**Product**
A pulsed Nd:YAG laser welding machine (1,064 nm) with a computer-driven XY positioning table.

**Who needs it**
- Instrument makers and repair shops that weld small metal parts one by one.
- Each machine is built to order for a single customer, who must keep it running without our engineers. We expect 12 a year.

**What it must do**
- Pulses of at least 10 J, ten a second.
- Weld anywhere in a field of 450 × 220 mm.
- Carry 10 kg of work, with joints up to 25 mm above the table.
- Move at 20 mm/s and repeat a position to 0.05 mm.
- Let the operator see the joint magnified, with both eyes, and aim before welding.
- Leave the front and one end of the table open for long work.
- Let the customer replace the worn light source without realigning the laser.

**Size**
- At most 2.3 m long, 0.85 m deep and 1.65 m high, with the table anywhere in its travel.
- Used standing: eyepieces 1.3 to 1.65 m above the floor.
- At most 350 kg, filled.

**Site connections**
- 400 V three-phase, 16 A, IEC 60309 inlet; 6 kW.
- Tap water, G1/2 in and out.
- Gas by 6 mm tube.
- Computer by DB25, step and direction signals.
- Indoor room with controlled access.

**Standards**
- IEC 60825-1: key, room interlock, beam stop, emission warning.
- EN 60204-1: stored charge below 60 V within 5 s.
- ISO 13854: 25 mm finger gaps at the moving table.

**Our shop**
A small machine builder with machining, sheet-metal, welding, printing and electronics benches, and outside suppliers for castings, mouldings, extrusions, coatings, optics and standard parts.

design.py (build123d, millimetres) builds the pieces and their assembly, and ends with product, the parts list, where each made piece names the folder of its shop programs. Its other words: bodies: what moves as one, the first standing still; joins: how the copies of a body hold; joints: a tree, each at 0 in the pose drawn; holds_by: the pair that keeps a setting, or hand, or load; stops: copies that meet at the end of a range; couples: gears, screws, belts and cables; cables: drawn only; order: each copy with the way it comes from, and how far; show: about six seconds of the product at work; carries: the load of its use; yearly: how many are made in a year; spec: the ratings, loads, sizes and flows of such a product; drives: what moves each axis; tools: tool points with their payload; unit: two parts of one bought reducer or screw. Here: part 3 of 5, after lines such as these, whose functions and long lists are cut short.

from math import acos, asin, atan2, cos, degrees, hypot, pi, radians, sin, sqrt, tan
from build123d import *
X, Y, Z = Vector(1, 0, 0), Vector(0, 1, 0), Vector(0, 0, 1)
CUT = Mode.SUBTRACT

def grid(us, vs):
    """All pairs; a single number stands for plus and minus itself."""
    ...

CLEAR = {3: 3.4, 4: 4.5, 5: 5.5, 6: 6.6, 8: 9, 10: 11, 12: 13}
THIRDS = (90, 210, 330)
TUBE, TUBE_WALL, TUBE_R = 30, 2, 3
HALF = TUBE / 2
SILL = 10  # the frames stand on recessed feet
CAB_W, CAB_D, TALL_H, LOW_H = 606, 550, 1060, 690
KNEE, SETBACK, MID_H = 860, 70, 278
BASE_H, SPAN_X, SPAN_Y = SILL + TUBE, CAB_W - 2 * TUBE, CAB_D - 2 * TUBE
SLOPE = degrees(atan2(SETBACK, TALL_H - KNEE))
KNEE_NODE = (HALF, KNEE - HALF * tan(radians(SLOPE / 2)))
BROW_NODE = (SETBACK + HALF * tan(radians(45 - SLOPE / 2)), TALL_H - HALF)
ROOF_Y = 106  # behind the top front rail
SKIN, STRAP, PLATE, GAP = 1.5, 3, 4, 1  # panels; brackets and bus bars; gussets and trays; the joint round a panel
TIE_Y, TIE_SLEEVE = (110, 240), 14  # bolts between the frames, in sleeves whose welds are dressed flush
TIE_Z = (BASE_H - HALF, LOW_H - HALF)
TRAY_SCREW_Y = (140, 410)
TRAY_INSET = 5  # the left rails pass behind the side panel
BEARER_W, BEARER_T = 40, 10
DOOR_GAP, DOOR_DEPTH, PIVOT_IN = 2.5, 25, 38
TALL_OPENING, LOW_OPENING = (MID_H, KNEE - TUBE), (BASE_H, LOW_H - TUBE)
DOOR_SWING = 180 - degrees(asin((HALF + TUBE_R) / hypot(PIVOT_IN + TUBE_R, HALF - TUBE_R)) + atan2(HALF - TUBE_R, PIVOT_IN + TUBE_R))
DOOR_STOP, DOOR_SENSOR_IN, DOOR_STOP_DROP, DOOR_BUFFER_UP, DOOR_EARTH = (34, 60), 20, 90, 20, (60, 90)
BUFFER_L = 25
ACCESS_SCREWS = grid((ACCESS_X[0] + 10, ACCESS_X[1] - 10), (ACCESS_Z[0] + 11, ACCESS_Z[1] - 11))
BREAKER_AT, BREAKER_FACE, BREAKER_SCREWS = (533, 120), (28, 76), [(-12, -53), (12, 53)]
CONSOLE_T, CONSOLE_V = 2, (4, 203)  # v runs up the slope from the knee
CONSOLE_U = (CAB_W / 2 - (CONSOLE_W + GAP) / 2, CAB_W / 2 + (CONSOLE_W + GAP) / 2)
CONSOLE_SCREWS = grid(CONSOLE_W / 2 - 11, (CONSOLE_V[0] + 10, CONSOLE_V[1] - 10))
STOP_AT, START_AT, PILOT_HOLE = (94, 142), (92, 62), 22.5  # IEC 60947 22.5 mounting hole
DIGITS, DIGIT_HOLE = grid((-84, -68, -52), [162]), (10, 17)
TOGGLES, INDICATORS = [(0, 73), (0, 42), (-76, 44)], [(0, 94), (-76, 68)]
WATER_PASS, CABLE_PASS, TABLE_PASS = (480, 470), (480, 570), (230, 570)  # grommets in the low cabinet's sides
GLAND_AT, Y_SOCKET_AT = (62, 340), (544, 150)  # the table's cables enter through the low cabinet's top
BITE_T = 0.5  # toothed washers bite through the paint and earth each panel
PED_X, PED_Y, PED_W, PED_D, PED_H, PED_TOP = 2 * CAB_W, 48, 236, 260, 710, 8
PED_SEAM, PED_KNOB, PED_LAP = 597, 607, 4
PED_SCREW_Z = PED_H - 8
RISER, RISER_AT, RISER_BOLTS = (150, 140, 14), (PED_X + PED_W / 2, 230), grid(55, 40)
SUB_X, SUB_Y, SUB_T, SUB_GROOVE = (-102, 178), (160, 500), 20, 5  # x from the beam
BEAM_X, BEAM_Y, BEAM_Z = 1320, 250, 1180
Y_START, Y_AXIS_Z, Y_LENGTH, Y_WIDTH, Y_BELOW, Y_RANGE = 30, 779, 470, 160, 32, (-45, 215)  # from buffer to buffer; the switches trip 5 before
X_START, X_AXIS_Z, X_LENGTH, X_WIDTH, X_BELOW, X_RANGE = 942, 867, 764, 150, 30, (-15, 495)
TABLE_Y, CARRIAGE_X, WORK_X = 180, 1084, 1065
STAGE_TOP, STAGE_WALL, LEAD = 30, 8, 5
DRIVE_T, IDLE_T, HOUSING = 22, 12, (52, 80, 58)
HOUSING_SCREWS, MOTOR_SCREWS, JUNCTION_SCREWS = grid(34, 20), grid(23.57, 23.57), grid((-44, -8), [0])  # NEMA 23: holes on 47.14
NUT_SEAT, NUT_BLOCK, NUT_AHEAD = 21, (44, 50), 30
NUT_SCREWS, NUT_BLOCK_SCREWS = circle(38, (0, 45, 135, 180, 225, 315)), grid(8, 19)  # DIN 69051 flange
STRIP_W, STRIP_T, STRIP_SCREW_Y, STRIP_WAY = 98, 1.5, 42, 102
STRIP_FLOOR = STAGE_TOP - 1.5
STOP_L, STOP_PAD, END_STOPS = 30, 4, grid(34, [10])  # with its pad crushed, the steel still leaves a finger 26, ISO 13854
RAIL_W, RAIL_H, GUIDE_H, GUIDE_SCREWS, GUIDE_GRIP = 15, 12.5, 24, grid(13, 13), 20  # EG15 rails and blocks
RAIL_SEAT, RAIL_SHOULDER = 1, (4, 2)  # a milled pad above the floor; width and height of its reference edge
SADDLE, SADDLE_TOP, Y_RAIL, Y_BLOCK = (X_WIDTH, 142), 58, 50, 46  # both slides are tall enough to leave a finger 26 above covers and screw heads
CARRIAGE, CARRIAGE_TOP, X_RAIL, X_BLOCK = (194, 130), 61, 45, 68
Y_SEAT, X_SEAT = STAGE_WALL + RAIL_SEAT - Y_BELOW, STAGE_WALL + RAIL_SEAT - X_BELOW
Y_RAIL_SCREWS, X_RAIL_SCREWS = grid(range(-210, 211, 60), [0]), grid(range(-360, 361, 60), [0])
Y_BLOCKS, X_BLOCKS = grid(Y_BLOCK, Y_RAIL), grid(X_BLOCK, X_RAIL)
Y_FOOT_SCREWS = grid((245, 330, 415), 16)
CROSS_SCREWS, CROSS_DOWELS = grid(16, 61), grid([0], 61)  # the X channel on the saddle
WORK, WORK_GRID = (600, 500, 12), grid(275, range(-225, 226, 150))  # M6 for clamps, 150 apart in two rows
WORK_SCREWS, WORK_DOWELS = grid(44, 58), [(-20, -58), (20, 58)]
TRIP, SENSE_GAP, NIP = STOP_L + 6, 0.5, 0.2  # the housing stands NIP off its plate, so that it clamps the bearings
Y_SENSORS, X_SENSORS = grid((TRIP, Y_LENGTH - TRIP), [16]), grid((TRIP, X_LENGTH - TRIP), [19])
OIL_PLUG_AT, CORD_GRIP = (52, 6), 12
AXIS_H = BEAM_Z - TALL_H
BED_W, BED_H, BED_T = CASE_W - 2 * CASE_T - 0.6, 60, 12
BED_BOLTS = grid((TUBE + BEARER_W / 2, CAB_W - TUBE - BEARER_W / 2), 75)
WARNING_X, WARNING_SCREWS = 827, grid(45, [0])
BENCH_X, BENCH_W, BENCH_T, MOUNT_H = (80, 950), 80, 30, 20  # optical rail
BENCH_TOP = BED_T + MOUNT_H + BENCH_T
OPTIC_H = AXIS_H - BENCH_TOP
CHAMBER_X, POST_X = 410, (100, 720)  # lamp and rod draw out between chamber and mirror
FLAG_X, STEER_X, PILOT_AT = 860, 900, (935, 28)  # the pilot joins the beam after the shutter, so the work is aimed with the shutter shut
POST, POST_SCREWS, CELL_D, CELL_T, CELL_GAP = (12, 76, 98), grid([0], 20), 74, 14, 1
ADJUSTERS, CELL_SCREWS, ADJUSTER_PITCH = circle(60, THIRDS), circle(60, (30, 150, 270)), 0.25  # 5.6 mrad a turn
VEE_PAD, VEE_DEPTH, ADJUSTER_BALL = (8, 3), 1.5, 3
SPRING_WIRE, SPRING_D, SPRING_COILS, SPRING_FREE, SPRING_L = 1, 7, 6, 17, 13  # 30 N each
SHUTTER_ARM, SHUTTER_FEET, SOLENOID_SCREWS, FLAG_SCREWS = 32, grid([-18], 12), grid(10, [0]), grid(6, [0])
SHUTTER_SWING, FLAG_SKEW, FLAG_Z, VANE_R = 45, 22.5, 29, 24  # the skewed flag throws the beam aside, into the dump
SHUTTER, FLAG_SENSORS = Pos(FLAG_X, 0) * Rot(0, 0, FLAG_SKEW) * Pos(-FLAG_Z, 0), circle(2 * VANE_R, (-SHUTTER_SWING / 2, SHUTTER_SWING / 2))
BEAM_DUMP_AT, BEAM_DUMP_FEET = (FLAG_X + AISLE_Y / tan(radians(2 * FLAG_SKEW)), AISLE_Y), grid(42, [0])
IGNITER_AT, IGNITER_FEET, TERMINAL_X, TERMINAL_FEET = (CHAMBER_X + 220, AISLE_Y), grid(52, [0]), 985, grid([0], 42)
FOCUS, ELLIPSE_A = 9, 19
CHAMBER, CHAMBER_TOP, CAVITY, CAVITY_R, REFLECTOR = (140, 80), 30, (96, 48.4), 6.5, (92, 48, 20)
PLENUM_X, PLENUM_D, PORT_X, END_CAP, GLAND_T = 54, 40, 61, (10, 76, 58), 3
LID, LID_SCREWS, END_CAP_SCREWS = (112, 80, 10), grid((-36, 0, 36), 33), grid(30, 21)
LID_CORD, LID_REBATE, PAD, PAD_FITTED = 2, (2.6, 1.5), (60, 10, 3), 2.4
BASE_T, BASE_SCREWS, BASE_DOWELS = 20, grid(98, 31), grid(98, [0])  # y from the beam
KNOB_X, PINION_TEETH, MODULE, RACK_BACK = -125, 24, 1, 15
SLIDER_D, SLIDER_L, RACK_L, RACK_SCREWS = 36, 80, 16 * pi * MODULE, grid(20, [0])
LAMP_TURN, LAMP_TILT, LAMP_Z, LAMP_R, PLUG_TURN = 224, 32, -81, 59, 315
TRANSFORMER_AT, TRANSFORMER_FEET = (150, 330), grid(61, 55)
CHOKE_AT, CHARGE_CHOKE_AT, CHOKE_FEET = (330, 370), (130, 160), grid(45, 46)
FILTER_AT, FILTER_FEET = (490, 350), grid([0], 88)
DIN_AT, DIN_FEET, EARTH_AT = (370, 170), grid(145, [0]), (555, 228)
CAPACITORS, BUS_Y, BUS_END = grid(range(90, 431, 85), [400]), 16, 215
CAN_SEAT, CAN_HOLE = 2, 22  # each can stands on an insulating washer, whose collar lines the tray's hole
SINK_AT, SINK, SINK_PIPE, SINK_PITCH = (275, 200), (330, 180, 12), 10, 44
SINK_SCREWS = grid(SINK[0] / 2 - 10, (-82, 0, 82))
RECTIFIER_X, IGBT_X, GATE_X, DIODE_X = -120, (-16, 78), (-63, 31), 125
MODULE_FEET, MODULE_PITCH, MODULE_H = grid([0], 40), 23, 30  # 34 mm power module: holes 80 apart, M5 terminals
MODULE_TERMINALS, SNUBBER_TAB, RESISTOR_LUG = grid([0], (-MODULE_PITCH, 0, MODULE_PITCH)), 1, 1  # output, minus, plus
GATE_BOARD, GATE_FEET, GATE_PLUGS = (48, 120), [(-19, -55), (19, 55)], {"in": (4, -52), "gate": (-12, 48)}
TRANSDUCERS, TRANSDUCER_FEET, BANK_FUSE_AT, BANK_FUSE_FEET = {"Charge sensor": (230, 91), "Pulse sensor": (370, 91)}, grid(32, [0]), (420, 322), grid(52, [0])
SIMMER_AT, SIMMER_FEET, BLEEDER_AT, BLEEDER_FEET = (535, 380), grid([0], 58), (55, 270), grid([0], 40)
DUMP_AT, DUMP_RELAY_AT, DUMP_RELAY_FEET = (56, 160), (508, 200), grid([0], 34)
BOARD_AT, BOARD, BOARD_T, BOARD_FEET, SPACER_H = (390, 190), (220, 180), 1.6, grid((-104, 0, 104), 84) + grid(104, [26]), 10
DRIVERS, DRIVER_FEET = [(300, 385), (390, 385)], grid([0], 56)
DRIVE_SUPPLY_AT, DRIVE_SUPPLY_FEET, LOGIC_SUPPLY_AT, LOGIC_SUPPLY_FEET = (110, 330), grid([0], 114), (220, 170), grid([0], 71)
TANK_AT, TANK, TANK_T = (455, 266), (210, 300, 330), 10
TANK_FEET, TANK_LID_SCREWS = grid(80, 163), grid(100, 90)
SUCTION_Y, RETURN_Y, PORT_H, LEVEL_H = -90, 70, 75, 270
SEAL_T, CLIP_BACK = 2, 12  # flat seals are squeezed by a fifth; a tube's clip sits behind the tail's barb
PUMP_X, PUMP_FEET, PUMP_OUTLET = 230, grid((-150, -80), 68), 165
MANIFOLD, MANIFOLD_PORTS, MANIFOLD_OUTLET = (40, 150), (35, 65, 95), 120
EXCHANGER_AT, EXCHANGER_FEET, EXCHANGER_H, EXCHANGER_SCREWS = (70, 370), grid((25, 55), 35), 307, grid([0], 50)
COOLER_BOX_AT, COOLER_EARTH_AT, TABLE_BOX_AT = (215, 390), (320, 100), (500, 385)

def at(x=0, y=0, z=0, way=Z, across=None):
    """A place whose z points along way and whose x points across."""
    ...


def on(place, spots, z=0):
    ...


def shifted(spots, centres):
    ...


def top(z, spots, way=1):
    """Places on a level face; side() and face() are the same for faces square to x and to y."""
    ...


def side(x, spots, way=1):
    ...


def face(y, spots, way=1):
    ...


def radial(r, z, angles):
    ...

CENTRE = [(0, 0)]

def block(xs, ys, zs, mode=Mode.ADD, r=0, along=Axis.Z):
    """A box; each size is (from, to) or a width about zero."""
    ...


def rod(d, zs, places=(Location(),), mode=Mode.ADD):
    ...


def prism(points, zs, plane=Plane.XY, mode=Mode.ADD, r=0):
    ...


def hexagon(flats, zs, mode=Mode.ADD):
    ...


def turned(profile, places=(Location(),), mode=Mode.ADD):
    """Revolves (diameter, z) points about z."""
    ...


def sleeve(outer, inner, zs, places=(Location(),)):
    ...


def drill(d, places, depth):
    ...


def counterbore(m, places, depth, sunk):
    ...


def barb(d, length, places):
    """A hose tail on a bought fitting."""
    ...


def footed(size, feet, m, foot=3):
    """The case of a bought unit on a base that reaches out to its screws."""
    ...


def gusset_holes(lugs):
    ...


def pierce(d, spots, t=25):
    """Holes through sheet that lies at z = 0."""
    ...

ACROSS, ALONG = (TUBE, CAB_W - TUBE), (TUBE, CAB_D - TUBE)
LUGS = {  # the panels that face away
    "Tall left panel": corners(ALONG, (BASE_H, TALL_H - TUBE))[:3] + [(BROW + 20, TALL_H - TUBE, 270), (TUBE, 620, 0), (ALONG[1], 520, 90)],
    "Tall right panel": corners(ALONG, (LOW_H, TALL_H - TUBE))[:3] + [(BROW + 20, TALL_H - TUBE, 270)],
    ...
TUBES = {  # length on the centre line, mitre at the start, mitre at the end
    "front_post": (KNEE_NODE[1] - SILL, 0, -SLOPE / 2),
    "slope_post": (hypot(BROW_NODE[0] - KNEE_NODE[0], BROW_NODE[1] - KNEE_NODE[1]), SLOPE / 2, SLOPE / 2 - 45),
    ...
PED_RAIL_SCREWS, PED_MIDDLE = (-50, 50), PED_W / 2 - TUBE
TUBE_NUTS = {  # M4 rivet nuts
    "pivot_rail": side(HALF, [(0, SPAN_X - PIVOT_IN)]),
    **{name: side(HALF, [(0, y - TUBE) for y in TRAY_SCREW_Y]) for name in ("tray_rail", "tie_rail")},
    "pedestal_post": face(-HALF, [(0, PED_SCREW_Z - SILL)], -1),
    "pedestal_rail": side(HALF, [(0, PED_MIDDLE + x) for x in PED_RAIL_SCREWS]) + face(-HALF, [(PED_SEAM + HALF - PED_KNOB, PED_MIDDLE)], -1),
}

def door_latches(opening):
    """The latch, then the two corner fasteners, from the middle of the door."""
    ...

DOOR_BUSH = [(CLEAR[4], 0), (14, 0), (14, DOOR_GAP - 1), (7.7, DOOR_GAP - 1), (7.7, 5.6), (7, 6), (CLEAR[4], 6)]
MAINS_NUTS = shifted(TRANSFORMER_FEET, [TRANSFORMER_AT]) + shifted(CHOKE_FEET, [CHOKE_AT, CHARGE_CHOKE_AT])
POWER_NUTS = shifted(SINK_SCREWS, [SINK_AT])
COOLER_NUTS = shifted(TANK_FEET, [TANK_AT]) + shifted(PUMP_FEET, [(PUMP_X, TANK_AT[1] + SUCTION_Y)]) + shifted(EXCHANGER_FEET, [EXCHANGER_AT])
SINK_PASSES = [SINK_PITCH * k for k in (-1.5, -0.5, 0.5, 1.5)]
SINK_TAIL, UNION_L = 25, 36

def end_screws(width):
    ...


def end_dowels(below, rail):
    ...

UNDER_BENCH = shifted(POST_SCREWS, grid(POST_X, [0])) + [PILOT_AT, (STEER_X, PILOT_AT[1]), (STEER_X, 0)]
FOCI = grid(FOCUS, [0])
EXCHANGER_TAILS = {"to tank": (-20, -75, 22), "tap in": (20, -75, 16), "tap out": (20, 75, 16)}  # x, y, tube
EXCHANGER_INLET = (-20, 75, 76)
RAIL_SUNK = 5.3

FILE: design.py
def make_shutter_sensor():  # Its face is at z = 0.
    with BuildPart() as part:
        rod(8, (0, 40))
    return part.part


def make_door_sensor():  # Its face is at z = 0.
    with BuildPart() as part:
        rod(8, (0, 32))
    return part.part


def make_limit_switch():
    with BuildPart() as part:
        rod(8, (0, 16))
    return part.part


def make_junction_box():
    with BuildPart() as part:
        block(48, 30, (0, 14), r=3)
        turned([(0, 0), (13, 0), (13, 8), (10, CORD_GRIP), (0, CORD_GRIP)], side(-24, [(0, 7)], -1))
        pierce(CLEAR[3], [(x + HOUSING[0] / 2, y) for x, y in JUNCTION_SCREWS])
    return part.part


# ======== Bought: optics ========
def make_laser_rod():
    with BuildPart() as part:
        rod(6.3, (-50, 50))
    return part.part


def make_flashlamp():
    with BuildPart() as part:
        turned([(0, -106), (5, -106), (5, -92), (10, -90), (10, 90), (5, 92), (5, 106), (0, 106)])
    return part.part


def make_lamp_connector():
    with BuildPart() as part:
        turned([(5, 0), (14, 0), (14, 20), (0, 20), (0, 13), (5, 13)])
    return part.part


def make_flow_tube():
    with BuildPart() as part:
        sleeve(15, 12, (-PLENUM_X, PLENUM_X))
    return part.part


ELBOW_TIP = at(-25.5, 0, 18, -X)


def make_water_elbow():
    with BuildPart() as part:
        sleeve(10, 7, (-9, 0))
        block(15, 15, (0, 26), r=2)
        barb(11, 18, side(-7.5, [(0, 18)], -1))
        rod(7, (0, 23), mode=CUT)
        drill(7.5, side(-7.5, [(0, 18)], -1), 7.5)
    return part.part


def make_dust_bellows():
    with BuildPart() as part:
        length = POST_X[1] - CHAMBER_X - POST[0] / 2 - CHAMBER[0] / 2 - END_CAP[0] - GLAND_T
        folds = [(20 if k % 2 else 16, 34 + k * (length - 42) / 20) for k in range(21)]
        turned([(9.7, 0), (16, 0), *folds, (16, length), (14, length), (14, length + 5), (11, length + 5), (11, 7), (9.7, 7)])
    return part.part


def make_rear_mirror():
    with BuildPart() as part:
        rod(25, (0, 6))
    return part.part


def make_output_mirror():
    with BuildPart() as part:
        rod(25, (0, 6))
    return part.part


def make_diverging_lens():
    with BuildPart() as part:
        rod(25, (0, 6))
        with Locations((0, 0, 45)):
            Sphere(40, mode=CUT)
    return part.part


def convex_lens(focal):
    r = 0.51 * focal
    rim = acos(17.5 / r)
    rod(40, (0, 6))
    add(Pos(0, 0, 5.99 - r * sin(rim)) * Solid.make_sphere(r, angle1=degrees(rim)))


def make_collimating_lens():
    with BuildPart() as part:
        convex_lens(160)
    return part.part


def make_focus_lens():  # The ring sets its focus from the work plate's top to 30 above it.
    with BuildPart() as part:
        convex_lens(90)
    return part.part


def make_cover_glass():
    with BuildPart() as part:
        rod(40, (0, 2))
    return part.part


def make_fold_mirror():
    with BuildPart() as part:
        rod(50, (0, 6))
    return part.part


def make_viewing_shutter():
    with BuildPart() as part:
        rod(50, (0, 6))
    return part.part


def make_small_ring():
    with BuildPart() as part:
        sleeve(27, 21, (0, 3))
    return part.part


def make_large_ring():
    with BuildPart() as part:
        sleeve(42, 36, (0, 3))
    return part.part


def make_pilot_laser():
    with BuildPart() as part:
        rod(12, (-18, 18))
    return part.part


def make_steering_mirror():
    with BuildPart() as part:
        rod(12, (-OPTIC_H, -10))
        block((-6, 0), 18, (-10, 9))
        drill(5, top(-OPTIC_H, CENTRE, -1), 12)
    return part.part


def make_beam_combiner():
    with BuildPart() as part:
        rod(12, (-OPTIC_H, -14))
        block((-4, 0), 28, (-14, 14))
        drill(23, side(-4, CENTRE, -1), 2)
        drill(5, top(-OPTIC_H, CENTRE, -1), 12)
    return part.part


def make_beam_dump():  # Its post leads the heat into the bed; its mouth is turned to the flag.
    with BuildPart() as part:
        height = AXIS_H - BED_T
        footed((44, 36, height - 20), BEAM_DUMP_FEET, 4)
        fins = [(d, z + dz) for z in range(-20, 13, 8) for d, dz in ((48, 0), (48, 4), (38, 4), (38, 8))]
        turned([(0, -20), *fins, (20, 20), (20, 5), (0, -15)], [Rot(0, 0, 2 * FLAG_SKEW) * at(0, 0, height, X)])
    return part.part


def make_vee_pad():
    with BuildPart() as part:
        rod(VEE_PAD[0], (-VEE_PAD[1], 0))
        prism([(-VEE_DEPTH, 0), (0, -VEE_DEPTH), (VEE_DEPTH, 0)], (-5, 5), Plane.YZ, CUT)
    return part.part


def make_fine_adjuster():  # Its origin is the middle of its ball.
    with BuildPart() as part:
        Sphere(ADJUSTER_BALL / 2)
        turned([(0, 0.5), (4, 0.5), (6, 1.5), (6, 24), (0, 24)])
        hexagon(3, (20, 24), CUT)
    return part.part


def make_solenoid():
    with BuildPart() as part:
        turned([(0, 0), (34, 0), (34, 22), (6, 22), (6, 16), (12, 16), (12, 10), (0, 10)])
        drill(3, top(0, SOLENOID_SCREWS, -1), 7)
    return part.part


def make_solenoid_armature():
    with BuildPart() as part:
        turned([(0, 10.05), (11.9, 10.05), (11.9, 15.95), (5.95, 15.95), (5.95, 23), (22, 23), (22, FLAG_Z), (0, FLAG_Z)])
        drill(3, top(FLAG_Z, FLAG_SCREWS), 6)
    return part.part


def make_rack():  # Module 1, 10 x 10, its back on z = 0 and a gap at the middle.
    with BuildPart() as part:
        block(RACK_L, 10, (0, 10))
        half, slope = pi * MODULE / 4 + 0.02, tan(radians(20))
        for k in range(-8, 9):
            x = k * pi * MODULE
            prism([(x - half + 1.25 * slope, 7.75), (x + half - 1.25 * slope, 7.75), (x + half + slope, 10), (x - half - slope, 10)], (-5, 5), Plane.XZ, CUT)
        counterbore(3, top(10, RACK_SCREWS), 10, 5.5)
    return part.part


def make_pinion():  # Module 1, with a hub and a tooth centred on x.
    with BuildPart() as part:
        pitch = PINION_TEETH * MODULE / 2
        base, root = pitch * cos(radians(20)), pitch - 1.25 * MODULE
        involute = lambda r: tan(acos(base / r)) - acos(base / r)
        half = lambda r: (pi * MODULE / 4 - 0.02) / pitch + involute(pitch) - involute(max(r, base))
        spot = lambda r, a: (r * cos(a), r * sin(a))
        with BuildSketch():
            with BuildLine():
                for k in range(PINION_TEETH):
                    a, step = 2 * pi * k / PINION_TEETH, 2 * pi / PINION_TEETH
                    for s in (-1, 1):
                        ThreePointArc(*[spot(r, a + s * half(r)) for r in (base, pitch, pitch + MODULE)])
                    Line(*[spot(pitch + MODULE, a + s * half(pitch + MODULE)) for s in (-1, 1)])
                    Polyline(spot(base, a + half(base)), spot(root, a + half(base)), spot(root, a + step - half(base)), spot(base, a + step - half(base)))
            make_face()
        extrude(amount=4.5, both=True)
        rod(16, (0, 14.5))
        pierce(6, CENTRE)
        drill(4, radial(8, 10, [0]), 8)
    return part.part


def make_gas_fitting():
    with BuildPart() as part:
        sleeve(5, 2.5, (-6, 0.2))
        turned([(2.5, 0.2), (12, 0.2), (12, 8), (13, 8), (13, 10), (6, 10), (6, 2), (2.5, 2)])
    return part.part


def make_gas_plug():
    with BuildPart() as part:
        turned([(0, -6), (5, -6), (5, 0.2), (12, 0.2), (12, 8), (13, 8), (13, 10), (0, 10)])
        hexagon(5, (6, 10), CUT)
    return part.part


def make_emission_lamp():
    with BuildPart() as part:
        block(112, 60, (0, 16), r=6)
        fillet(part.edges().group_by(Axis.Z)[-1], 3)
        drill(4, top(0, WARNING_SCREWS, -1), 8)
    return part.part


LAMP_AXIS = Pos(LAMP_R - 35, 0) * Rot(0, LAMP_TILT, 0)  # from the lamp's stud
LAMP_JOINT = [(30, 16), (30, 20), (34, 20), (34, 24), (0, 24)]


def make_lamp_holder():
    with BuildPart() as part:
        turned([(0, -18), (24, -18), (24, -21), (28, -21), (33, -12), (40, -9), (40, 16), *LAMP_JOINT], [LAMP_AXIS])
        rod(12, (0.2, 12), side(0, CENTRE))
        rod(6, (-6, 1), side(0, CENTRE))
    return part.part


def make_work_lamp():
    with BuildPart() as part:
        turned([*LAMP_JOINT[::-1], (41, 16), (41, 42), (36, 50), (24, 54), (22, 68), (16, 72), (0, 72)], [LAMP_AXIS])
    return part.part


ZOOM_AT = at(-3, 0, 37, Y)


def make_microscope_body():
    with BuildPart() as part:
        block(76, 72, (0, 72), r=3)
        block((-68, -30), 56, (0, 72), r=3)
        turned([(0, 0), (55.9, 0), (55.9, -2), (50, -2.5), (50, -10), (55.9, -11), (55.9, -12), (0, -12)])
        rod(12.1, (-40, 40), [ZOOM_AT], CUT)
    return part.part


def make_zoom_knob():
    with BuildPart() as part:
        turned([(d, s * z) for s in (1, -1) for d, z in [(0, 54), (40, 54), (50, 50), (52, 36.05), (12, 36.05)][::s]])
    return part.part


def make_microscope_head():
    with BuildPart() as part:
        rod(58, (72, 77))
        prism([(-46, 76), (52, 78), (58, 94), (2, 154), (-46, 122)], (-42, 42), Plane.XZ, r=4)
        prism([(-60, 79), (0, 79), (0, 152), (-6, 152), (-58, 124)], (-24, 24), Plane.XZ, r=4)
        tubes = [Pos(24, y, 126) * Rot(0, 46, 0) for y in (-30, 30)]
        turned([(0, -10), (31, -10), (31, 58), (36, 58), (36, 66), (32, 66), (32, 112), (34, 112), (34, 131), (31, 133), (22, 133), (22, 129), (0, 129)], tubes)
        turned([(0, 25), (5, 25), (5, 43), (12, 43), (12, 62), (0, 62)], side(0, [(0, 74.5)]))
    return part.part


# ======== Where everything goes, in the order of assembly ========
# Screws in the stages, latches, mirror mounts, shutter, expander and pump feet are set with thread locker, which is listed only where nothing else holds them
# Dowels are m6 in reamed H7 holes, and are drawn at their nominal size
PLACES, BODIES, JOINS, TAILS, STUDS = {}, {"frame": []}, [], {}, {}

class Group:
    """What is built aside as one. Places and ways are given in its own frame, base."""

    def __init__(self, name, base=Location(), body="frame"):
        self.name, self.base, self.body, self.steps, self.tubes = name, base, body, [], []

    def way(self, v):
        return [round(c, 5) + 0.0 for c in (self.base * Pos(v)).position - self.base.position]

    def step(self, names, way, path=None):
        move = {"path": [self.way(Vector(v)) for v in path]} if path else {"from": self.way(way), "travel": 60}
        self.steps.append({"put": names, **move})

    def put(self, piece, places=Location(), way=1, body=None, join=None, unit=False, path=None):
        """Copies come from way: a vector, or 1 or -1 along their own z. join: (kind, copies). unit: in one step with the piece before."""
        names, last = [], None
        for place in places if isinstance(places, list) else [places]:
            PLACES.setdefault(piece, []).append(self.base * place)
            names.append(f"{piece}-{len(PLACES[piece])}")
            BODIES.setdefault(body or self.body, []).append(names[-1])
            JOINS.extend([names[-1], other, join[0]] for other in (join[1:] if join else ()))
            v = way if isinstance(way, Vector) else Plane(place).z_dir * way
            if unit or v == last:
                self.steps[-1]["put"].append(names[-1])
            else:
                self.step([names[-1]], v, path)
            last = v
        return names[-1]

    def screws(self, kind, m, length, places, **words):
        return self.put(f"{kind} screw M{m}x{length}", places, **words)

    def dowels(self, d, places, into, **words):
        """A round dowel and a diamond pin, which is turned with its relief toward the dowel and set with retaining compound."""
        first, second = places
        self.put(f"Dowel {d}x16", first, join=("press", into), **words)
        self.put(f"Diamond pin {d}x16", at(*second.position, Plane(second).z_dir, first.position - second.position), join=("glue", into), **words)

    def fit(self, group, way=Z, path=None):
        self.steps.append({"group": group.name, "steps": group.steps})
        self.step(["@" + group.name], way, path)

    def mount(self, piece, place, wall, nut, **words):
        """A fitting through a panel, with its lock nut behind."""
        name = self.put(piece, place, **words)
        self.put(f"Lock nut {nut}", place * at(0, 0, -wall, -Z))
        return name

    def weld(self, name, spots, reach=HALF + 8):
        """MIG welds to the frame's tubes that pass these spots."""
        for other, start, way, length in self.tubes:
            gaps = [(p - start - way * min(max((p - start).dot(way), 0), length)).length for p in spots]
            if other != name and min(gaps) < reach and [other, name, "weld"] not in JOINS:
                JOINS.append([name, other, "weld"])

    def tube(self, piece, x, y, z, way, across):
        name = self.put(piece, at(x, y, z, way, across), X)
        self.tubes.append((name, Vector(x, y, z), Vector(way), TUBES[piece.lower().replace(" ", "_")][0]))
        return name

    def weld_tubes(self, tied):
        """tied: the x of each side that is bolted to another frame."""
        for name, start, way, length in self.tubes:
            self.weld(name, [start, start + way * length], HALF + 3)
            if way == Y and start.X in tied and start.Z in TIE_Z:
                self.put("Tie sleeve", [at(start.X, y - self.base.position.Y, start.Z, X) for y in TIE_Y], join=("weld", name))

    def lug(self, piece, place, way, spots=CENTRE):
        self.weld(self.put(piece, place, way), [p.position for p in on(place, spots)])

    def gussets(self, opening, place, out, piece="Gusset"):
        for u, v, turn in LUGS[opening]:
            self.lug(piece, place * Pos(u, v, -out * (SKIN + PLATE / 2)) * Rot(0, 0, turn), out, [(20, 0), (0, 20)])

    def earthed(self, piece, places):
        """The M4 screws or nuts of a painted panel; two of them bear on toothed washers."""
        biting = (len(places) // 2 - 1, len(places) // 2)
        self.put("Earthing washer", [places[k] for k in biting])
        self.put(piece, [place * Pos(0, 0, BITE_T * (k in biting)) for k, place in enumerate(places)])

    def frame_stud(self, x, depth):
        """The frame's earth stud, on its lower rear rail."""
        self.lug("Weld stud", Pos(x, depth - HALF, BASE_H), Z)
        STUDS[self.name] = self.steps[-1]["put"][0]

    def panel_screws(self, opening, place, out):
        self.earthed("Button screw M4x6", [place * p for p in top(0, gusset_holes(LUGS[opening]), out)])

    def clad(self, opening, place, out, piece=None):
        name = self.put(piece or opening, place * Pos(0, 0, -out * SKIN / 2), out)
        self.panel_screws(opening, place, out)
        return name

    def tail(self, name, d, copy, tip):
        """The clip of a water tube of diameter d, on the hose tail of a copy that ends at tip."""
        piece, _, number = copy.rpartition("-")
        TAILS[name] = self.put(f"Tube clip {d}", self.base.inverse() * PLACES[piece][int(number) - 1] * tip * Pos(0, 0, -CLIP_BACK))

    def rivet(self, m, places, into):
        if places:
            self.put(f"Rivet nut M{m}", places, join=("crimp", into))

    def tube_nuts(self, wanted=lambda p: True):
        for name, *_ in self.tubes:
            piece, _, number = name.rpartition("-")
            for hole in TUBE_NUTS.get(piece.lower().replace(" ", "_"), []):
                place = self.base.inverse() * PLACES[piece][int(number) - 1] * hole
                if wanted(place.position):
                    self.rivet(4, [place], name)

    def feet(self):
        for name, start, way, _ in self.tubes:
            if way == Z and start.Z == SILL:
                self.put("Tube insert", Pos(start), -1, join=("press", name))
                self.put("Levelling foot", Pos(start.X, start.Y, 0), -1)


def front(y=0):
    return at(0, y, 0, -Y)


def flank(x=0, y=0):
    return at(x, y, 0, X)


def door_stop_place(opening):
    return at(TUBE, SKIN + BUFFER_L - 1, opening[1] - DOOR_STOP_DROP, -Y)


UP_SLOPE, INTO_SLOPE = Vector(0, sin(radians(SLOPE)), cos(radians(SLOPE))), Vector(0, cos(radians(SLOPE)), -sin(radians(SLOPE)))
CONSOLE = at(0, 0, KNEE, -INTO_SLOPE)
CONTROLS = CONSOLE * Pos(CONSOLE_U[1], 0)
LOW, PEDESTAL = Pos(CAB_W, 0, 0), Pos(PED_X, PED_Y, 0)
machine = Group("machine")

# ---- Tall frame
tall = Group("tall cabinet")


def tall_frame_side(x, rails):
    tall.tube("Front post", x, HALF, SILL, Z, Y)
    for piece, inset, level in rails:
        tall.tube(piece, x + inset, TUBE, level - HALF, Y, Z)
    tall.tube("Rear post", x, CAB_D - HALF, SILL, Z, -Y)
    tall.tube("Slope post", x, *KNEE_NODE, UP_SLOPE, INTO_SLOPE)
    tall.tube("Roof rail", x, *BROW_NODE, Y, -Z)


tall_frame_side(HALF, [("Tray rail", 0, BASE_H), ("Tray rail", TRAY_INSET, MID_H), ("Tray rail", TRAY_INSET, LOW_H)])
for y, level in [(HALF, BASE_H), (CAB_D - HALF, BASE_H), (CAB_D - HALF, TALL_H), (ROOF_Y - HALF, TALL_H)]:
    tall.tube("Cross rail", TUBE, y, level - HALF, X, Z)
tall.tube("Pivot rail", TUBE, HALF, MID_H - HALF, X, Z)
tall.tube("Pivot rail", TUBE, HALF, KNEE - HALF, X, -Z)
tall_frame_side(CAB_W - HALF, [("Tie rail", 0, BASE_H), ("Tray rail", 0, MID_H), ("Tie rail", 0, LOW_H)])
tall.weld_tubes([CAB_W - HALF])
for (x, _), turn in zip(BED_BOLTS[::2], (0, 180)):
    tall.lug("Bed bearer", Pos(x, 0, TALL_H - SKIN - BEARER_T / 2) * Rot(0, turn, 0), Z, [(0, ROOF_Y), (0, ALONG[1]), (-BEARER_W / 2, BEAM_Y)])
tall.lug("Breaker plate", front(SKIN), 1, grid(ACROSS, [BREAKER_AT[1]]))
tall.lug("Console frame", CONSOLE * Pos(0, 0, -CONSOLE_T), 1, grid(ACROSS, [100]))
tall.lug("Door stop", door_stop_place(TALL_OPENING), 1)
tall.gussets("Tall left panel", flank(), -1)
tall.gussets("Tall right panel", flank(CAB_W), 1)
tall.gussets("Tall rear panel", front(CAB_D), -1)
tall.frame_stud(525, CAB_D)
tall.tube_nuts()
tall.feet()
breaker = front(SKIN + PLATE) * Pos(*BREAKER_AT)
tall.put("Breaker", breaker, -1)
tall.screws("Button", 4, 10, on(breaker, BREAKER_SCREWS, PLATE))
machine.fit(tall)

# ---- Low frame
low = Group("low cabinet", LOW)


def low_frame_side(x):
    low.tube("Low post", x, HALF, SILL, Z, Y)
    low.tube("Tie rail", x, TUBE, BASE_H - HALF, Y, Z)
    low.tube("Low post", x, CAB_D - HALF, SILL, Z, -Y)
    low.tube("Low top rail", x, HALF, LOW_H - HALF, Y, -Z)


low_frame_side(HALF)
for level, across in ((BASE_H, Z), (LOW_H, -Z)):
    low.tube("Pivot rail", TUBE, HALF, level - HALF, X, across)
    low.tube("Cross rail", TUBE, CAB_D - HALF, level - HALF, X, Z)
low_frame_side(CAB_W - HALF)
low.weld_tubes([HALF, CAB_W - HALF])
low.lug("Door stop", door_stop_place(LOW_OPENING), 1)
low.gussets("Low side panel", flank(), -1)
low.gussets("Low side panel", flank(CAB_W), 1)
low.gussets("Low rear panel", front(CAB_D), -1)
low.gussets("Low top panel", at(0, 0, LOW_H), 1, "Stud gusset")
low.frame_stud(COOLER_EARTH_AT[0], CAB_D)
low.tube_nuts()
low.feet()
partition = low.clad("Low side panel", flank(), -1, "Partition")
low.put("Grommet", side(SKIN / 2, [WATER_PASS, CABLE_PASS]), join=("snap", partition))
machine.fit(low, X)
TIES = grid(TIE_Y, TIE_Z)
for x in (CAB_W, PED_X):
    machine.screws("Cap", 8, 70, side(x - TUBE, TIES, -1), path=[X * -150, Z * 60, Y * 600])
machine.put("Nut M8", side(CAB_W + TUBE, TIES), path=[X * 80, Z * 60, Y * 600])

# ---- Doors
DOOR_JOINTS = []


def hang_door(piece, x, opening):
    name, plane = piece.lower(), at(x + CAB_W / 2, 0, sum(opening) / 2, -Y)
    pivots = [at(x + ACROSS[1] - PIVOT_IN, HALF, z, way) for z, way in zip(opening, (Z, -Z))]
    stop = Pos(x, 0) * door_stop_place(opening)
    machine.put("Door sensor", stop * at(DOOR_SENSOR_IN, 0, BUFFER_L - 2, -Z), -1)
    machine.put("Lock nut M8", stop * at(DOOR_SENSOR_IN, 0, -PLATE, -Z))
    machine.put("Buffer", stop * Pos(DOOR_SENSOR_IN, DOOR_BUFFER_UP))
    leaf = Group(name, body=name)
    STUDS[name] = leaf.put("Weld stud", at(x + ACROSS[1] - DOOR_EARTH[0], SKIN, opening[0] + DOOR_EARTH[1], Y), join=("weld", leaf.put(piece, plane * Rot(180, 0, 0))))
    leaf.put("Thrust washer", pivots[0] * Pos(0, 0, DOOR_GAP - 1), -1, body="frame")  # the door rests on it, with 1 of end play above
    leaf.put("Door bush", pivots, -1, body="frame")  # screwed tight to the rails; the door turns on them
    latches = on(plane, door_latches(opening))
    turns = {f"{name} latch": 1, f"{name} lower fastener": 1, f"{name} upper fastener": -1}
    for (latch, way), place, parts in zip(turns.items(), latches, [("Latch housing", "Latch wing")] + 2 * [("Fastener housing", "Fastener head")]):
        pair = [leaf.put(parts[0], place), leaf.put(parts[1], place, body=latch, unit=True)]
        leaf.put("Lock nut M10", place * at(0, 0, -SKIN, -Z))
        DOOR_JOINTS.append({"name": latch, "type": "hinge", "on": name, "moves": latch, "at": tuple(place.position), "axis": [0, way, 0], "range": [0, 90], "holds_by": pair})
    machine.fit(leaf, -Y)
    for pivot, way in zip(pivots, (Z, -Z)):
        machine.screws("Cap", 4, 20, pivot * Pos(0, 0, DOOR_BUSH[-1][1]), path=[way * 60, X * -40, Y * 600])
    for latch, place in zip(turns, latches):
        machine.put("Latch cam", place * Pos(0, 0, -TUBE - 2), body=latch, path=[Y * 15, X * 100, Y * 600])
        machine.screws("Pan", 4, 8, place * at(0, 0, -TUBE - 2, -Z), body=latch, path=[Y * 15, X * 100, Y * 600])
    DOOR_JOINTS.insert(0, {"name": name, "type": "hinge", "on": "frame", "moves": name, "at": tuple(pivots[0].position), "axis": [0, 0, 1], "range": [0, round(DOOR_SWING - 0.1, 1)],
                           "after": {latch: 90 for latch in turns}, "holds_by": "hand"})


hang_door("Tall door", 0, TALL_OPENING)
hang_door("Low door", CAB_W, LOW_OPENING)


def earth_stud(group, place, wall=None):
    """On a toothed washer; in sheet it has a nut behind."""
    group.put("Toothed washer", place)
    group.put("Earth stud", place * Pos(0, 0, 0.7))
    if wall:
        group.put("Nut M6", place * at(0, 0, -wall, -Z))


def tray_group(piece, place, m=0, nuts=(), earth=EARTH_AT):
    group = Group(piece.lower(), place * Pos(0, 0, PLATE))
    group.rivet(m, top(0, nuts), group.put(piece, Pos(0, 0, -PLATE)))
    earth_stud(group, Pos(*earth), PLATE)
    return group


def bolt_down(group, piece, place, feet, m):
    group.put(piece, place)
    group.screws(*{4: ("Button", 4, 8), 6: ("Cap", 6, 20)}[m], on(place, feet, 3))


def slide_in(group, way, inset=0):
    machine.fit(group, path=[Z * 17, way * 700])
    for x, clear in ((HALF + inset, TUBE + 4.5), (CAB_W - HALF, CAB_W - TUBE - 4.5)):
        machine.screws("Button", 4, 16, on(group.base, grid([x], TRAY_SCREW_Y)), path=[Z * 100, X * (clear - x), Y * 500])


def stand_board(group, piece, place, feet):
    group.put("Board spacer", on(place, feet))
    group.put(piece, place * Pos(0, 0, SPACER_H))
    group.screws("Button", 3, 6, on(place, feet, SPACER_H + BOARD_T))


# ---- Mains tray
mains = tray_group("Mains tray", at(0, 0, BASE_H), 6, MAINS_NUTS)
bolt_down(mains, "Transformer", Pos(*TRANSFORMER_AT), TRANSFORMER_FEET, 6)
bolt_down(mains, "Choke", Pos(*CHOKE_AT), CHOKE_FEET, 6)
bolt_down(mains, "Charge choke", Pos(*CHARGE_CHOKE_AT), CHOKE_FEET, 6)
bolt_down(mains, "Mains filter", Pos(*FILTER_AT), FILTER_FEET, 4)
din_rail = mains.put("Din rail", Pos(*DIN_AT))
mains.screws("Button", 4, 8, on(Pos(*DIN_AT), DIN_FEET, 1))
ON_RAIL = {"Pump breaker": -117, "Pump contactor": -70, "Control fuse": -27, "Contactor": 22, "Terminal strip": 83}
for piece, x in ON_RAIL.items():
    mains.put(piece, Pos(DIN_AT[0] + x, DIN_AT[1]), join=("clamp", din_rail), path=[X * (190 - x), Z * 200])  # by its own sprung rail clip
slide_in(mains, -X)

# ---- Power tray
power = tray_group("Power tray", at(0, 0, MID_H), 5, POWER_NUTS)
power.put("Can washer", top(0, CAPACITORS))
power.put("Capacitor", top(CAN_SEAT, CAPACITORS))
power.put("Can nut", top(-PLATE, CAPACITORS, -1))
buses, bus_z = shifted(grid([0], BUS_Y), CAPACITORS[2:3]), CAN_SEAT + 149
power.put("Bus bar", top(bus_z, buses))
power.screws("Cap", 5, 12, top(bus_z + STRAP, shifted(grid([0], BUS_Y), CAPACITORS) + shifted(grid(BUS_END, [0]), buses)))
power.put("Nut M5", top(bus_z, shifted(grid(BUS_END, [0]), buses), -1))
sink = Pos(*SINK_AT, SINK[2])
power.put("Sink base", sink * Rot(180, 0, 0), Z)
power.put("Sink pipe", sink)
power.put("Sink top", sink)
for name, y in zip(("sink in", "sink out"), SINK_PASSES[::3]):
    union = power.put("Pipe union", sink * at(SINK[0] / 2 + 3 + SINK_TAIL, y, 0, X), join=("crimp", "Sink pipe-1"))  # its nut swages the ferrules into the pipe
    power.tail(name, 14, union, at(0, 0, UNION_L))
power.screws("Cap", 5, 40, on(sink, SINK_SCREWS, SINK[2]))
for piece, x in [("Rectifier", RECTIFIER_X), *[("Transistor module", x) for x in IGBT_X], ("Blocking diode", DIODE_X)]:
    power.put(piece, sink * Pos(x, 0, SINK[2]))
    power.screws("Cap", 5, 16, on(sink * Pos(x, 0), MODULE_FEET, SINK[2] + 6))
for x in GATE_X:
    stand_board(power, "Gate board", sink * Pos(x, 0, SINK[2]) * Rot(0, 0, 180), GATE_FEET)
for place in on(sink, grid(IGBT_X, [0]), SINK[2] + MODULE_H):
    power.put("Snubber", place)
    power.put("Snubber resistor", place * Pos(0, 0, SNUBBER_TAB))
    power.screws("Cap", 5, 10, on(place, MODULE_TERMINALS[1:], SNUBBER_TAB + RESISTOR_LUG))
for piece, centre in TRANSDUCERS.items():
    bolt_down(power, piece, Pos(*centre), TRANSDUCER_FEET, 4)
bolt_down(power, "Bank fuse", Pos(*BANK_FUSE_AT), BANK_FUSE_FEET, 4)
bolt_down(power, "Simmer supply", Pos(*SIMMER_AT), SIMMER_FEET, 4)
bolt_down(power, "Bleeder", Pos(*BLEEDER_AT), BLEEDER_FEET, 4)
bolt_down(power, "Dump resistor", Pos(*DUMP_AT), BLEEDER_FEET, 4)
bolt_down(power, "Dump relay", Pos(*DUMP_RELAY_AT), DUMP_RELAY_FEET, 4)
slide_in(power, -X, TRAY_INSET)

# ---- Control tray
control = tray_group("Control tray", at(0, 0, LOW_H))
stand_board(control, "Control board", Pos(*BOARD_AT), BOARD_FEET)
for spot in DRIVERS:
    bolt_down(control, "Stepper driver", Pos(*spot), DRIVER_FEET, 4)
bolt_down(control, "Drive supply", Pos(*DRIVE_SUPPLY_AT), DRIVE_SUPPLY_FEET, 4)
bolt_down(control, "Logic supply", Pos(*LOGIC_SUPPLY_AT), LOGIC_SUPPLY_FEET, 4)
bolt_down(control, "Plug box", Pos(*TABLE_BOX_AT), TERMINAL_FEET, 4)
slide_in(control, -X, TRAY_INSET)

# ---- Cooler
cooler = tray_group("Cooler base", LOW * at(0, 0, BASE_H), 6, COOLER_NUTS, COOLER_EARTH_AT)
tank = Group("tank", cooler.base * Pos(*TANK_AT))
tank_floor, wall_x = tank.put("Tank floor"), (TANK[0] - TANK_T) / 2  # hot-gas welded
walls = [tank.put(piece, flank(x), Z, join=("weld", tank_floor)) for piece, x in (("Tank port wall", -wall_x), ("Tank wall", wall_x))]
tank.put("Tank end", [front(way * (TANK[1] - TANK_T) / 2) for way in (-1, 1)], Z, join=("weld", tank_floor, *walls))
for piece, y, z, nut, seal in (("Water filter", SUCTION_Y, PORT_H, "G half", "21x34"), ("Deioniser", RETURN_Y, PORT_H, "G half", "21x34"), ("Level switch", 0, LEVEL_H, "M10", "10x20")):
    port = at(TANK_T / 2 - wall_x, y, z, -X, -Y)
    tank.put(f"Flat seal {seal}", port * Pos(0, 0, -SEAL_T), path=[X * 45, Z * 350])
    tank.put(piece, port * Pos(0, 0, -0.8 * SEAL_T), path=[X * 45, Z * 350])
    tank.put(f"Lock nut {nut}", port * Pos(0, 0, TANK_T))
tank.tail("suction", 22, "Water filter-1", at(0, 0, 38))
tank.tail("return", 22, "Deioniser-1", at(0, 0, 38))
tank_lid = tank.put("Tank lid", Pos(0, 0, TANK[2]))
tank.screws("Cap", 4, 20, top(TANK[2] + TANK_T, TANK_LID_SCREWS))
tank.put("Filler cap", Pos(0, 0, TANK[2] + TANK_T), join=("press", tank_lid))
cooler.fit(tank)
cooler.put("Washer", on(Pos(*TANK_AT), TANK_FEET, TANK_T))
cooler.screws("Cap", 6, 30, on(Pos(*TANK_AT), TANK_FEET, TANK_T + 1.6))
pump = Pos(PUMP_X, TANK_AT[1] + SUCTION_Y)
pump_unit = Group("pump", cooler.base * pump)
pump_unit.tail("pump", 22, pump_unit.put("Pump"), at(50, 0, PORT_H, X))
cooler.fit(pump_unit)
cooler.screws("Cap", 6, 20, on(pump, PUMP_FEET, 3))
manifold = pump * Pos(0, 0, PUMP_OUTLET)
cooler.put("Manifold", manifold)  # all wet threads are sealed with PTFE tape
for piece, z in zip(("Temperature sensor", "Conductivity sensor", "Pressure switch"), MANIFOLD_PORTS):
    cooler.put(piece, manifold * at(0, MANIFOLD[0] / 2, z, Y))
cooler.put("Restrictor bonnet", manifold * Pos(0, 0, MANIFOLD[1]))
cooler.put("Restrictor needle", manifold * Pos(0, 0, MANIFOLD[1]), body="restrictor", unit=True)
cooler.tail("to sink", 14, cooler.put("Water elbow", manifold * at(0, -MANIFOLD[0] / 2, MANIFOLD_OUTLET, -Y)), ELBOW_TIP)
bolt_down(cooler, "Exchanger bracket", Pos(*EXCHANGER_AT), EXCHANGER_FEET, 6)
exchanger = at(EXCHANGER_AT[0] + STRAP, EXCHANGER_AT[1], EXCHANGER_H, X)
cooler.put("Heat exchanger", exchanger)
cooler.tail("from laser", 14, cooler.put("Flow switch", exchanger * Pos(*EXCHANGER_INLET)), at(0, 0, 82))
for name, (x, y, d) in EXCHANGER_TAILS.items():
    cooler.tail(name, d, "Heat exchanger-1", at(x, y, 86))
cooler.screws("Cap", 6, 10, [exchanger * p for p in top(-STRAP, EXCHANGER_SCREWS, -1)])
bolt_down(cooler, "Plug box", Pos(*COOLER_BOX_AT), TERMINAL_FEET, 4)
slide_in(cooler, X)
low_side = machine.clad("Low side panel", flank(PED_X), 1)
machine.put("Grommet", side(PED_X - SKIN / 2, [TABLE_PASS]), join=("snap", low_side))

# ---- Pedestal
pedestal = Group("pedestal", PEDESTAL)


def pedestal_side(x, levels):
    pedestal.tube("Pedestal post", x, HALF, SILL, Z, X)
    for level in levels:
        pedestal.tube("Pedestal tie", x, TUBE, level - HALF, Y, Z if x == HALF else X)
    pedestal.tube("Pedestal post", x, PED_D - HALF, SILL, Z, X)


pedestal_side(HALF, (BASE_H, LOW_H))
for y, z, across in [(HALF, BASE_H - HALF, Z), (HALF, PED_SEAM + HALF, -Z), (HALF, PED_H - HALF, Z), (PED_D - HALF, BASE_H - HALF, -Z), (PED_D - HALF, PED_H - HALF, -Z)]:
    pedestal.tube("Pedestal rail", TUBE, y, z, X, across)
pedestal_side(PED_W - HALF, (BASE_H, PED_H))
pedestal.weld_tubes([HALF])
pedestal.put("Pedestal top", Pos(PED_W / 2, RISER_AT[1] - PED_Y, PED_H), join=("weld", *[t[0] for t in pedestal.tubes if t[2] == Z]))
pedestal.gussets("Pedestal side panel", flank(PED_W), 1)
pedestal.gussets("Pedestal rear panel", front(PED_D), -1)
pedestal.frame_stud(PED_W / 2, PED_D)
pedestal.tube_nuts(lambda p: p.Y < TUBE and round(p.Z) in (BASE_H, PED_SEAM, PED_KNOB, PED_SCREW_Z))
pedestal.feet()
pedestal.put("Pedestal lower panel", at(PED_W / 2, -SKIN, (BASE_H + PED_SEAM) / 2, Y), -1)
flange_screws = [(PED_W / 2 + x, HALF) for x in PED_RAIL_SCREWS]
pedestal.earthed("Button screw M4x16", top(BASE_H + SKIN, flange_screws) + top(PED_SEAM - SKIN, flange_screws, -1))
pedestal.put("Pedestal upper panel", front())
pedestal.earthed("Pan screw M4x16", on(front(), grid((HALF, PED_W - HALF), [PED_SCREW_Z]), SKIN))
pedestal.put("Pedestal knob", front() * Pos(PED_W / 2, PED_KNOB, SKIN))
machine.fit(pedestal, X)
machine.put("Nut M8", side(PED_X + TUBE, TIES[::2]), path=[X * 80, Z * 80, Y * 400])
machine.put("Nut M8", side(PED_X + TUBE, TIES[1::2]), path=[X * 80, Z * -80, Y * 400])
machine.clad("Pedestal side panel", PEDESTAL * flank(PED_W), 1)
machine.clad("Pedestal rear panel", PEDESTAL * front(PED_D), -1)

# ---- Console and tops
machine.put("Access panel", front())
machine.earthed("Pan screw M4x8", on(front(), ACCESS_SCREWS))
machine.put("Blank panel", CONSOLE * Pos(CONSOLE_U[0], 0))
console = Group("console", CONTROLS)
control_panel = console.put("Control panel")
console.mount("Stop button", Pos(*STOP_AT), CONSOLE_T, "M22")
console.mount("Start button", Pos(*START_AT), CONSOLE_T, "M22")
console.put("Digit switch", top(0, DIGITS), join=("snap", control_panel))
console.put("Toggle switch", top(-CONSOLE_T, TOGGLES), -1)
console.put("Lock nut M6", top(0, TOGGLES))
for spot in INDICATORS:
    console.mount("Indicator", Pos(*spot), CONSOLE_T, "M6")
machine.fit(console, -INTO_SLOPE)
for u in CONSOLE_U:
    machine.earthed("Pan screw M4x8", on(CONSOLE * Pos(u, 0), CONSOLE_SCREWS))
machine.clad("Tall right panel", flank(CAB_W), 1)
machine.clad("Tall top panel", at(0, 0, TALL_H), 1)
low_top = Group("low top", LOW * at(0, 0, LOW_H))
studs = gusset_holes(LUGS["Low top panel"])
low_top.put("Panel stud", top(0, studs, -1), Z, join=("press", low_top.put("Low top panel", Pos(0, 0, -SKIN / 2))))
low_top.mount("Cable gland", Pos(*GLAND_AT), SKIN, "M20")
low_top.mount("Table connector", Pos(*Y_SOCKET_AT) * Rot(0, 0, 90), SKIN, "M20")
machine.fit(low_top)
machine.earthed("Nut M4", [low_top.base * p for p in top(-SKIN - PLATE, studs, -1)])

# ---- Table
Y_STAGE, X_STAGE = Pos(BEAM_X, Y_START, Y_AXIS_Z) * Rot(0, 0, 90), Pos(X_START, TABLE_Y, X_AXIS_Z)
riser = Pos(*RISER_AT, PED_H + PED_TOP)
machine.put("Riser", riser)
machine.put("Sub plate", Pos(BEAM_X, 0, PED_H + PED_TOP + RISER[2]))
machine.screws("Cap", 8, 30, on(riser, RISER_BOLTS, RISER[2] + SUB_T - SUB_GROOVE - 8.5))


def guideway(stage, axis, rail_piece, length, below, rail, rail_screws, blocks, carried):
    """The channel with its dowels, both rails against their shoulders, and the blocks."""
    base, seat, rails = stage.put(f"{axis} channel"), STAGE_WALL + RAIL_SEAT - below, grid([length / 2], rail)
    for x, way in ((8, -1), (length - 8, 1)):
        stage.dowels(3, side(x, end_dowels(below, rail), way), base)
    stage.put(rail_piece, top(seat, rails))
    stage.screws("Cap", 4, 14, top(seat + RAIL_H - RAIL_SUNK, shifted(rail_screws, rails)))
    stage.put("Profile block", top(seat, blocks), body=carried, path=[X * -280])


def mount_slide(stage, piece, place, seat, blocks, carried):
    stage.put(piece, place, body=carried)
    stage.screws("Cap", 4, 25, on(place, shifted(GUIDE_SCREWS, blocks), seat + GUIDE_H + GUIDE_GRIP), body=carried)
    stage.screws("Sunk", 5, 16, on(place, NUT_BLOCK_SCREWS, STRIP_FLOOR), body=carried)


def screw_drive(stage, axis, length, width, nut_x, carried, hand, sensors, target):
    """End plates, ball screw, bearings, coupling, motor and switches; hand is the side that the wiring runs on, target the flank that the switches see."""
    spindle = f"{axis} screw"
    stage.put(f"{axis} drive plate", way=-X)
    stage.screws("Cap", 4, 30, side(-DRIVE_T, end_screws(width), -1))
    for x in (-12, -20):
        stage.put("Thrust outer", flank(x), -1)
        stage.put("Thrust inner", flank(x), body=spindle, unit=True)
    screw = Group(f"{axis} ball screw", stage.base, carried)
    shaft = screw.put(f"{axis} ball screw", flank(), body=spindle)
    screw.put("Ball nut", flank(nut_x - NUT_AHEAD), unit=True)
    screw.put("Nut block", Pos(nut_x - NUT_AHEAD, 0), path=[X * length])
    screw.screws("Cap", 5, 20, side(nut_x - NUT_AHEAD - 10, NUT_SCREWS, -1))
    screw.put("Tail inner", flank(length + 0.5), body=spindle, join=("press", shaft))  # the journal is ground k5 as sold, and drawn at its nominal size
    screw.put("Tail outer", flank(length + 0.5), body=stage.body, unit=True)
    stage.fit(screw, path=[X * 55, Z * 100])
    stage.put("Bearing nut", at(-20, 0, 0, -X), body=spindle)
    stage.put(f"{axis} idle plate", Pos(length, 0), X)
    stage.screws("Cap", 4, 20, side(length + IDLE_T, end_screws(width)))
    stage.put("End stop", side(0, END_STOPS), path=[X * 10, Z * 60])
    stage.put("End stop", side(length, END_STOPS, -1), path=[X * -10, Z * 60])
    seat = -DRIVE_T - NIP
    flange = seat - HOUSING[0]
    stage.put("Motor housing", Pos(seat, 0), -X)
    stage.screws("Cap", 5, 60, side(flange, HOUSING_SCREWS, -1))
    coupling = stage.put("Coupling", at(-36, 0, 0, -X), body=spindle, join=("clamp", shaft))
    stage.put("Stepper", flank(flange), -1)
    stage.put("Stepper rotor", flank(flange), body=spindle, unit=True, join=("clamp", coupling))
    stage.screws("Cap", 4, 12, side(flange - 5, MOTOR_SCREWS, -1))
    stage.put("Junction box", at(seat - HOUSING[0] / 2, hand * HOUSING[1] / 2, 0, Y * hand))
    stage.screws("Cap", 3, 20, face(hand * (HOUSING[1] / 2 + 14), shifted(JUNCTION_SCREWS, [(seat, 0)]), hand))
    stage.put("Limit switch", face(hand * (target + SENSE_GAP), sensors, hand))
    stage.put("Lock nut M8", face(hand * width / 2, sensors, hand))


y_stage, saddle = Group("Y stage", Y_STAGE), Pos(TABLE_Y - Y_START, 0)
guideway(y_stage, "Y", "Y rail", Y_LENGTH, Y_BELOW, Y_RAIL, Y_RAIL_SCREWS, shifted(Y_BLOCKS, [(TABLE_Y - Y_START, 0)]), "saddle")
screw_drive(y_stage, "Y", Y_LENGTH, Y_WIDTH, TABLE_Y - Y_START, "saddle", -1, Y_SENSORS, SADDLE[1] / 2)
y_stage.put("Oil plug", side(-DRIVE_T, [OIL_PLUG_AT], -1), join=("press", "Y drive plate-1"))
mount_slide(y_stage, "Saddle", saddle, Y_SEAT, Y_BLOCKS, "saddle")
machine.fit(y_stage)
machine.screws("Sunk", 6, 20, on(Y_STAGE, Y_FOOT_SCREWS, STAGE_WALL - Y_BELOW))


def cover_stage(piece, place, length, body):
    machine.put(piece, place * Pos(0, 0, STAGE_TOP), body=body)
    machine.screws("Pan", 4, 8, on(place, grid((-DRIVE_T / 2, length + IDLE_T / 2), STRIP_SCREW_Y), STAGE_TOP + STRIP_T), body=body)


cover_stage("Y cover", Y_STAGE, Y_LENGTH, "frame")
machine.dowels(5, on(Y_STAGE * saddle, CROSS_DOWELS, SADDLE_TOP - 9), "Saddle-1", body="saddle")

x_stage, carriage = Group("X stage", X_STAGE, "saddle"), Pos(CARRIAGE_X - X_START, 0)
guideway(x_stage, "X", "Profile rail", X_LENGTH, X_BELOW, X_RAIL, X_RAIL_SCREWS, shifted(X_BLOCKS, [(CARRIAGE_X - X_START, 0)]), "table")
screw_drive(x_stage, "X", X_LENGTH, X_WIDTH, CARRIAGE_X - X_START, "table", 1, X_SENSORS, CARRIAGE[1] / 2)
mount_slide(x_stage, "Carriage", carriage, X_SEAT, X_BLOCKS, "table")
x_stage.put("Glide pad", on(carriage, grid(CARRIAGE[0] / 2 - 12, [0]), STRIP_FLOOR), body="table", join=("glue", "Carriage-1"))  # the long cover strip sags on to them
x_stage.dowels(5, on(carriage, WORK_DOWELS, CARRIAGE_TOP - 9), "Carriage-1", body="table")
machine.fit(x_stage)
machine.screws("Sunk", 6, 20, on(Y_STAGE * saddle, CROSS_SCREWS, SADDLE_TOP + STAGE_WALL), body="saddle")
cover_stage("X cover", X_STAGE, X_LENGTH, "saddle")
WORK_Z = X_AXIS_Z + CARRIAGE_TOP + WORK[2]
machine.put("Work plate", Pos(WORK_X, TABLE_Y, WORK_Z - WORK[2]), body="table")
machine.screws("Sunk", 6, 25, on(Pos(CARRIAGE_X, TABLE_Y), WORK_SCREWS, WORK_Z), body="table")

# ---- Pump chamber
EMITTER, HEAD = Pos(0, BEAM_Y, TALL_H), Pos(BEAM_X, BEAM_Y, BEAM_Z)
chamber = Group("pump chamber", Pos(CHAMBER_X, BEAM_Y - FOCUS, BEAM_Z))
ends = [at(way * CHAMBER[0] / 2, 0, 0, X * way) for way in (-1, 1)]
chamber.put("Chamber base", Pos(0, FOCUS, -OPTIC_H))
chamber_body = chamber.put("Pump chamber")
for end in ends:
    chamber.put("Thread insert", on(end, END_CAP_SCREWS), join=("press", chamber_body))
chamber.put("Reflector")
chamber.put("End reflector", [at(way * REFLECTOR[0] / 2, 0, 0, X * way) for way in (-1, 1)], Z)
chamber.put("Flow tube", side(0, FOCI), join=("glue", chamber_body), path=[X * 140])  # bedded in silicone
upper_half = chamber.put("Reflector", Rot(180, 0, 0), Z)
chamber.put("Reflector pad", Pos(0, 0, REFLECTOR[2]), join=("glue", upper_half))  # with a dab of silicone
chamber.put("Lid seal", Pos(0, 0, CHAMBER_TOP - LID_REBATE[1] / 2))
chamber.put("Chamber lid", Pos(0, 0, CHAMBER_TOP))
chamber.put("Plain washer M6", top(CHAMBER_TOP + LID[2], LID_SCREWS))
chamber.screws("Cap", 6, 90, top(CHAMBER_TOP + LID[2] + 1.6, LID_SCREWS))
crystal = Group("rod in its holders", chamber.base)
laser_rod = crystal.put("Laser rod", flank(0, FOCUS))
crystal.put("Rod holder", [at(way * 45, FOCUS, 0, X * way) for way in (-1, 1)], join=("glue", laser_rod))  # potted with silicone
for end in ends:
    chamber.put("O ring 44x2", end * Pos(0, 0, -0.8))
    chamber.put("Chamber cap", end)
    if end is ends[0]:
        chamber.fit(crystal, path=[X * 200])
        flashlamp = chamber.put("Flashlamp", flank(0, -FOCUS), path=[X * 220])
    chamber.put("O ring 10x2", on(end, FOCI[:1], END_CAP[0] - 1.75), join=("press", flashlamp))  # the lamp is held by the friction of its squeezed seals
    chamber.put("O ring 10x2", on(end, FOCI[1:], END_CAP[0] - 1.75))
    chamber.put("Gland plate", end * Pos(0, 0, END_CAP[0]))
    chamber.screws("Cap", 4, 25, on(end, END_CAP_SCREWS, END_CAP[0] + GLAND_T))
    chamber.put("Lamp connector", on(end, FOCI[:1], 23), join=("press", flashlamp))  # a sprung socket that pulls off by hand

for name, x in (("laser in", PORT_X), ("laser out", -PORT_X)):
    chamber.tail(name, 14, chamber.put("Water elbow", at(x, -CHAMBER[1] / 2, 0, -Y)), ELBOW_TIP)

# ---- Resonator
bench = Group("resonator", EMITTER)
chamber_seat = Pos(CHAMBER_X, 0, BENCH_TOP)
bench.dowels(5, on(chamber_seat, BASE_DOWELS, -9), bench.put("Optical rail", Pos(0, 0, BENCH_TOP)))
bench.fit(chamber)
bench.screws("Cap", 6, 25, on(chamber_seat, BASE_SCREWS, BASE_T - 7))
for x, turn in zip(POST_X, (180, 0)):
    out = X if turn == 0 else -X
    bench.put("Dust bellows", Pos(CHAMBER_X, 0, AXIS_H) * Rot(0, 0, turn) * flank(CHAMBER[0] / 2 + END_CAP[0] + GLAND_T))
    piece = "Rear mirror" if turn else "Output mirror"
    mirror = Group(piece.lower() + " mount", EMITTER * Pos(x, 0, AXIS_H) * Rot(0, 0, turn))
    cell = flank(POST[0] / 2 + CELL_GAP)
    vees = [cell * Pos(*centre, -CELL_GAP) * Rot(0, 0, a) for centre, a in zip(ADJUSTERS, THIRDS)]
    mirror.put("Vee pad", vees, join=("glue", mirror.put("Mirror post")))
    mirror.put("O ring 24x3", cell * Pos(0, 0, -1.25))
    mirror.put("Mirror cell", cell)
    mirror.put("Fine adjuster", on(cell, ADJUSTERS, ADJUSTER_BALL / sqrt(2) - VEE_DEPTH - CELL_GAP))
    mirror.put("Lock nut M6 fine", on(cell, ADJUSTERS, CELL_T))
    mirror.put("Cell spring", on(cell, CELL_SCREWS, CELL_T))
    mirror.screws("Cap", 4, 40, on(cell, CELL_SCREWS, CELL_T + SPRING_L))
    mirror.put(piece, cell * Pos(0, 0, 3))
    mirror.put("Small ring", cell * Pos(0, 0, 9))
    bench.fit(mirror, path=[out * 10, Z * 150])
bench.put("Pilot post", Pos(*PILOT_AT, AXIS_H))
bench.put("Pilot laser", at(*PILOT_AT, AXIS_H, X))
bench.screws("Set", 4, 8, Pos(*PILOT_AT, AXIS_H + 14))
bench.put("Steering mirror", Pos(STEER_X, PILOT_AT[1], AXIS_H) * Rot(0, 0, -45))
bench.put("Beam combiner", Pos(STEER_X, 0, AXIS_H) * Rot(0, 0, 45))
bench.screws("Cap", 5, 30, top(BENCH_TOP - BENCH_T + 10, UNDER_BENCH, -1))
shutter, solenoid = Group("shutter unit", EMITTER * SHUTTER), at(0, 0, AXIS_H - SHUTTER_ARM, X)
shutter.put("Shutter bracket", Pos(0, 0, BENCH_TOP))
shutter.put("Solenoid", solenoid)
shutter.put("Solenoid armature", solenoid, body="shutter", unit=True)
shutter.screws("Button", 3, 8, [solenoid * p for p in top(-STRAP, SOLENOID_SCREWS, -1)])
shutter.put("Shutter flag", solenoid * Pos(0, 0, FLAG_Z), body="shutter")
shutter.screws("Button", 3, 6, on(solenoid, FLAG_SCREWS, FLAG_Z + SKIN), body="shutter")
shutter.put("Shutter sensor", [solenoid * p for p in top(FLAG_Z - SENSE_GAP, FLAG_SENSORS, -1)])
shutter.put("Lock nut M8", [solenoid * p for p in top(-STRAP, FLAG_SENSORS, -1)])
bench.fit(shutter)
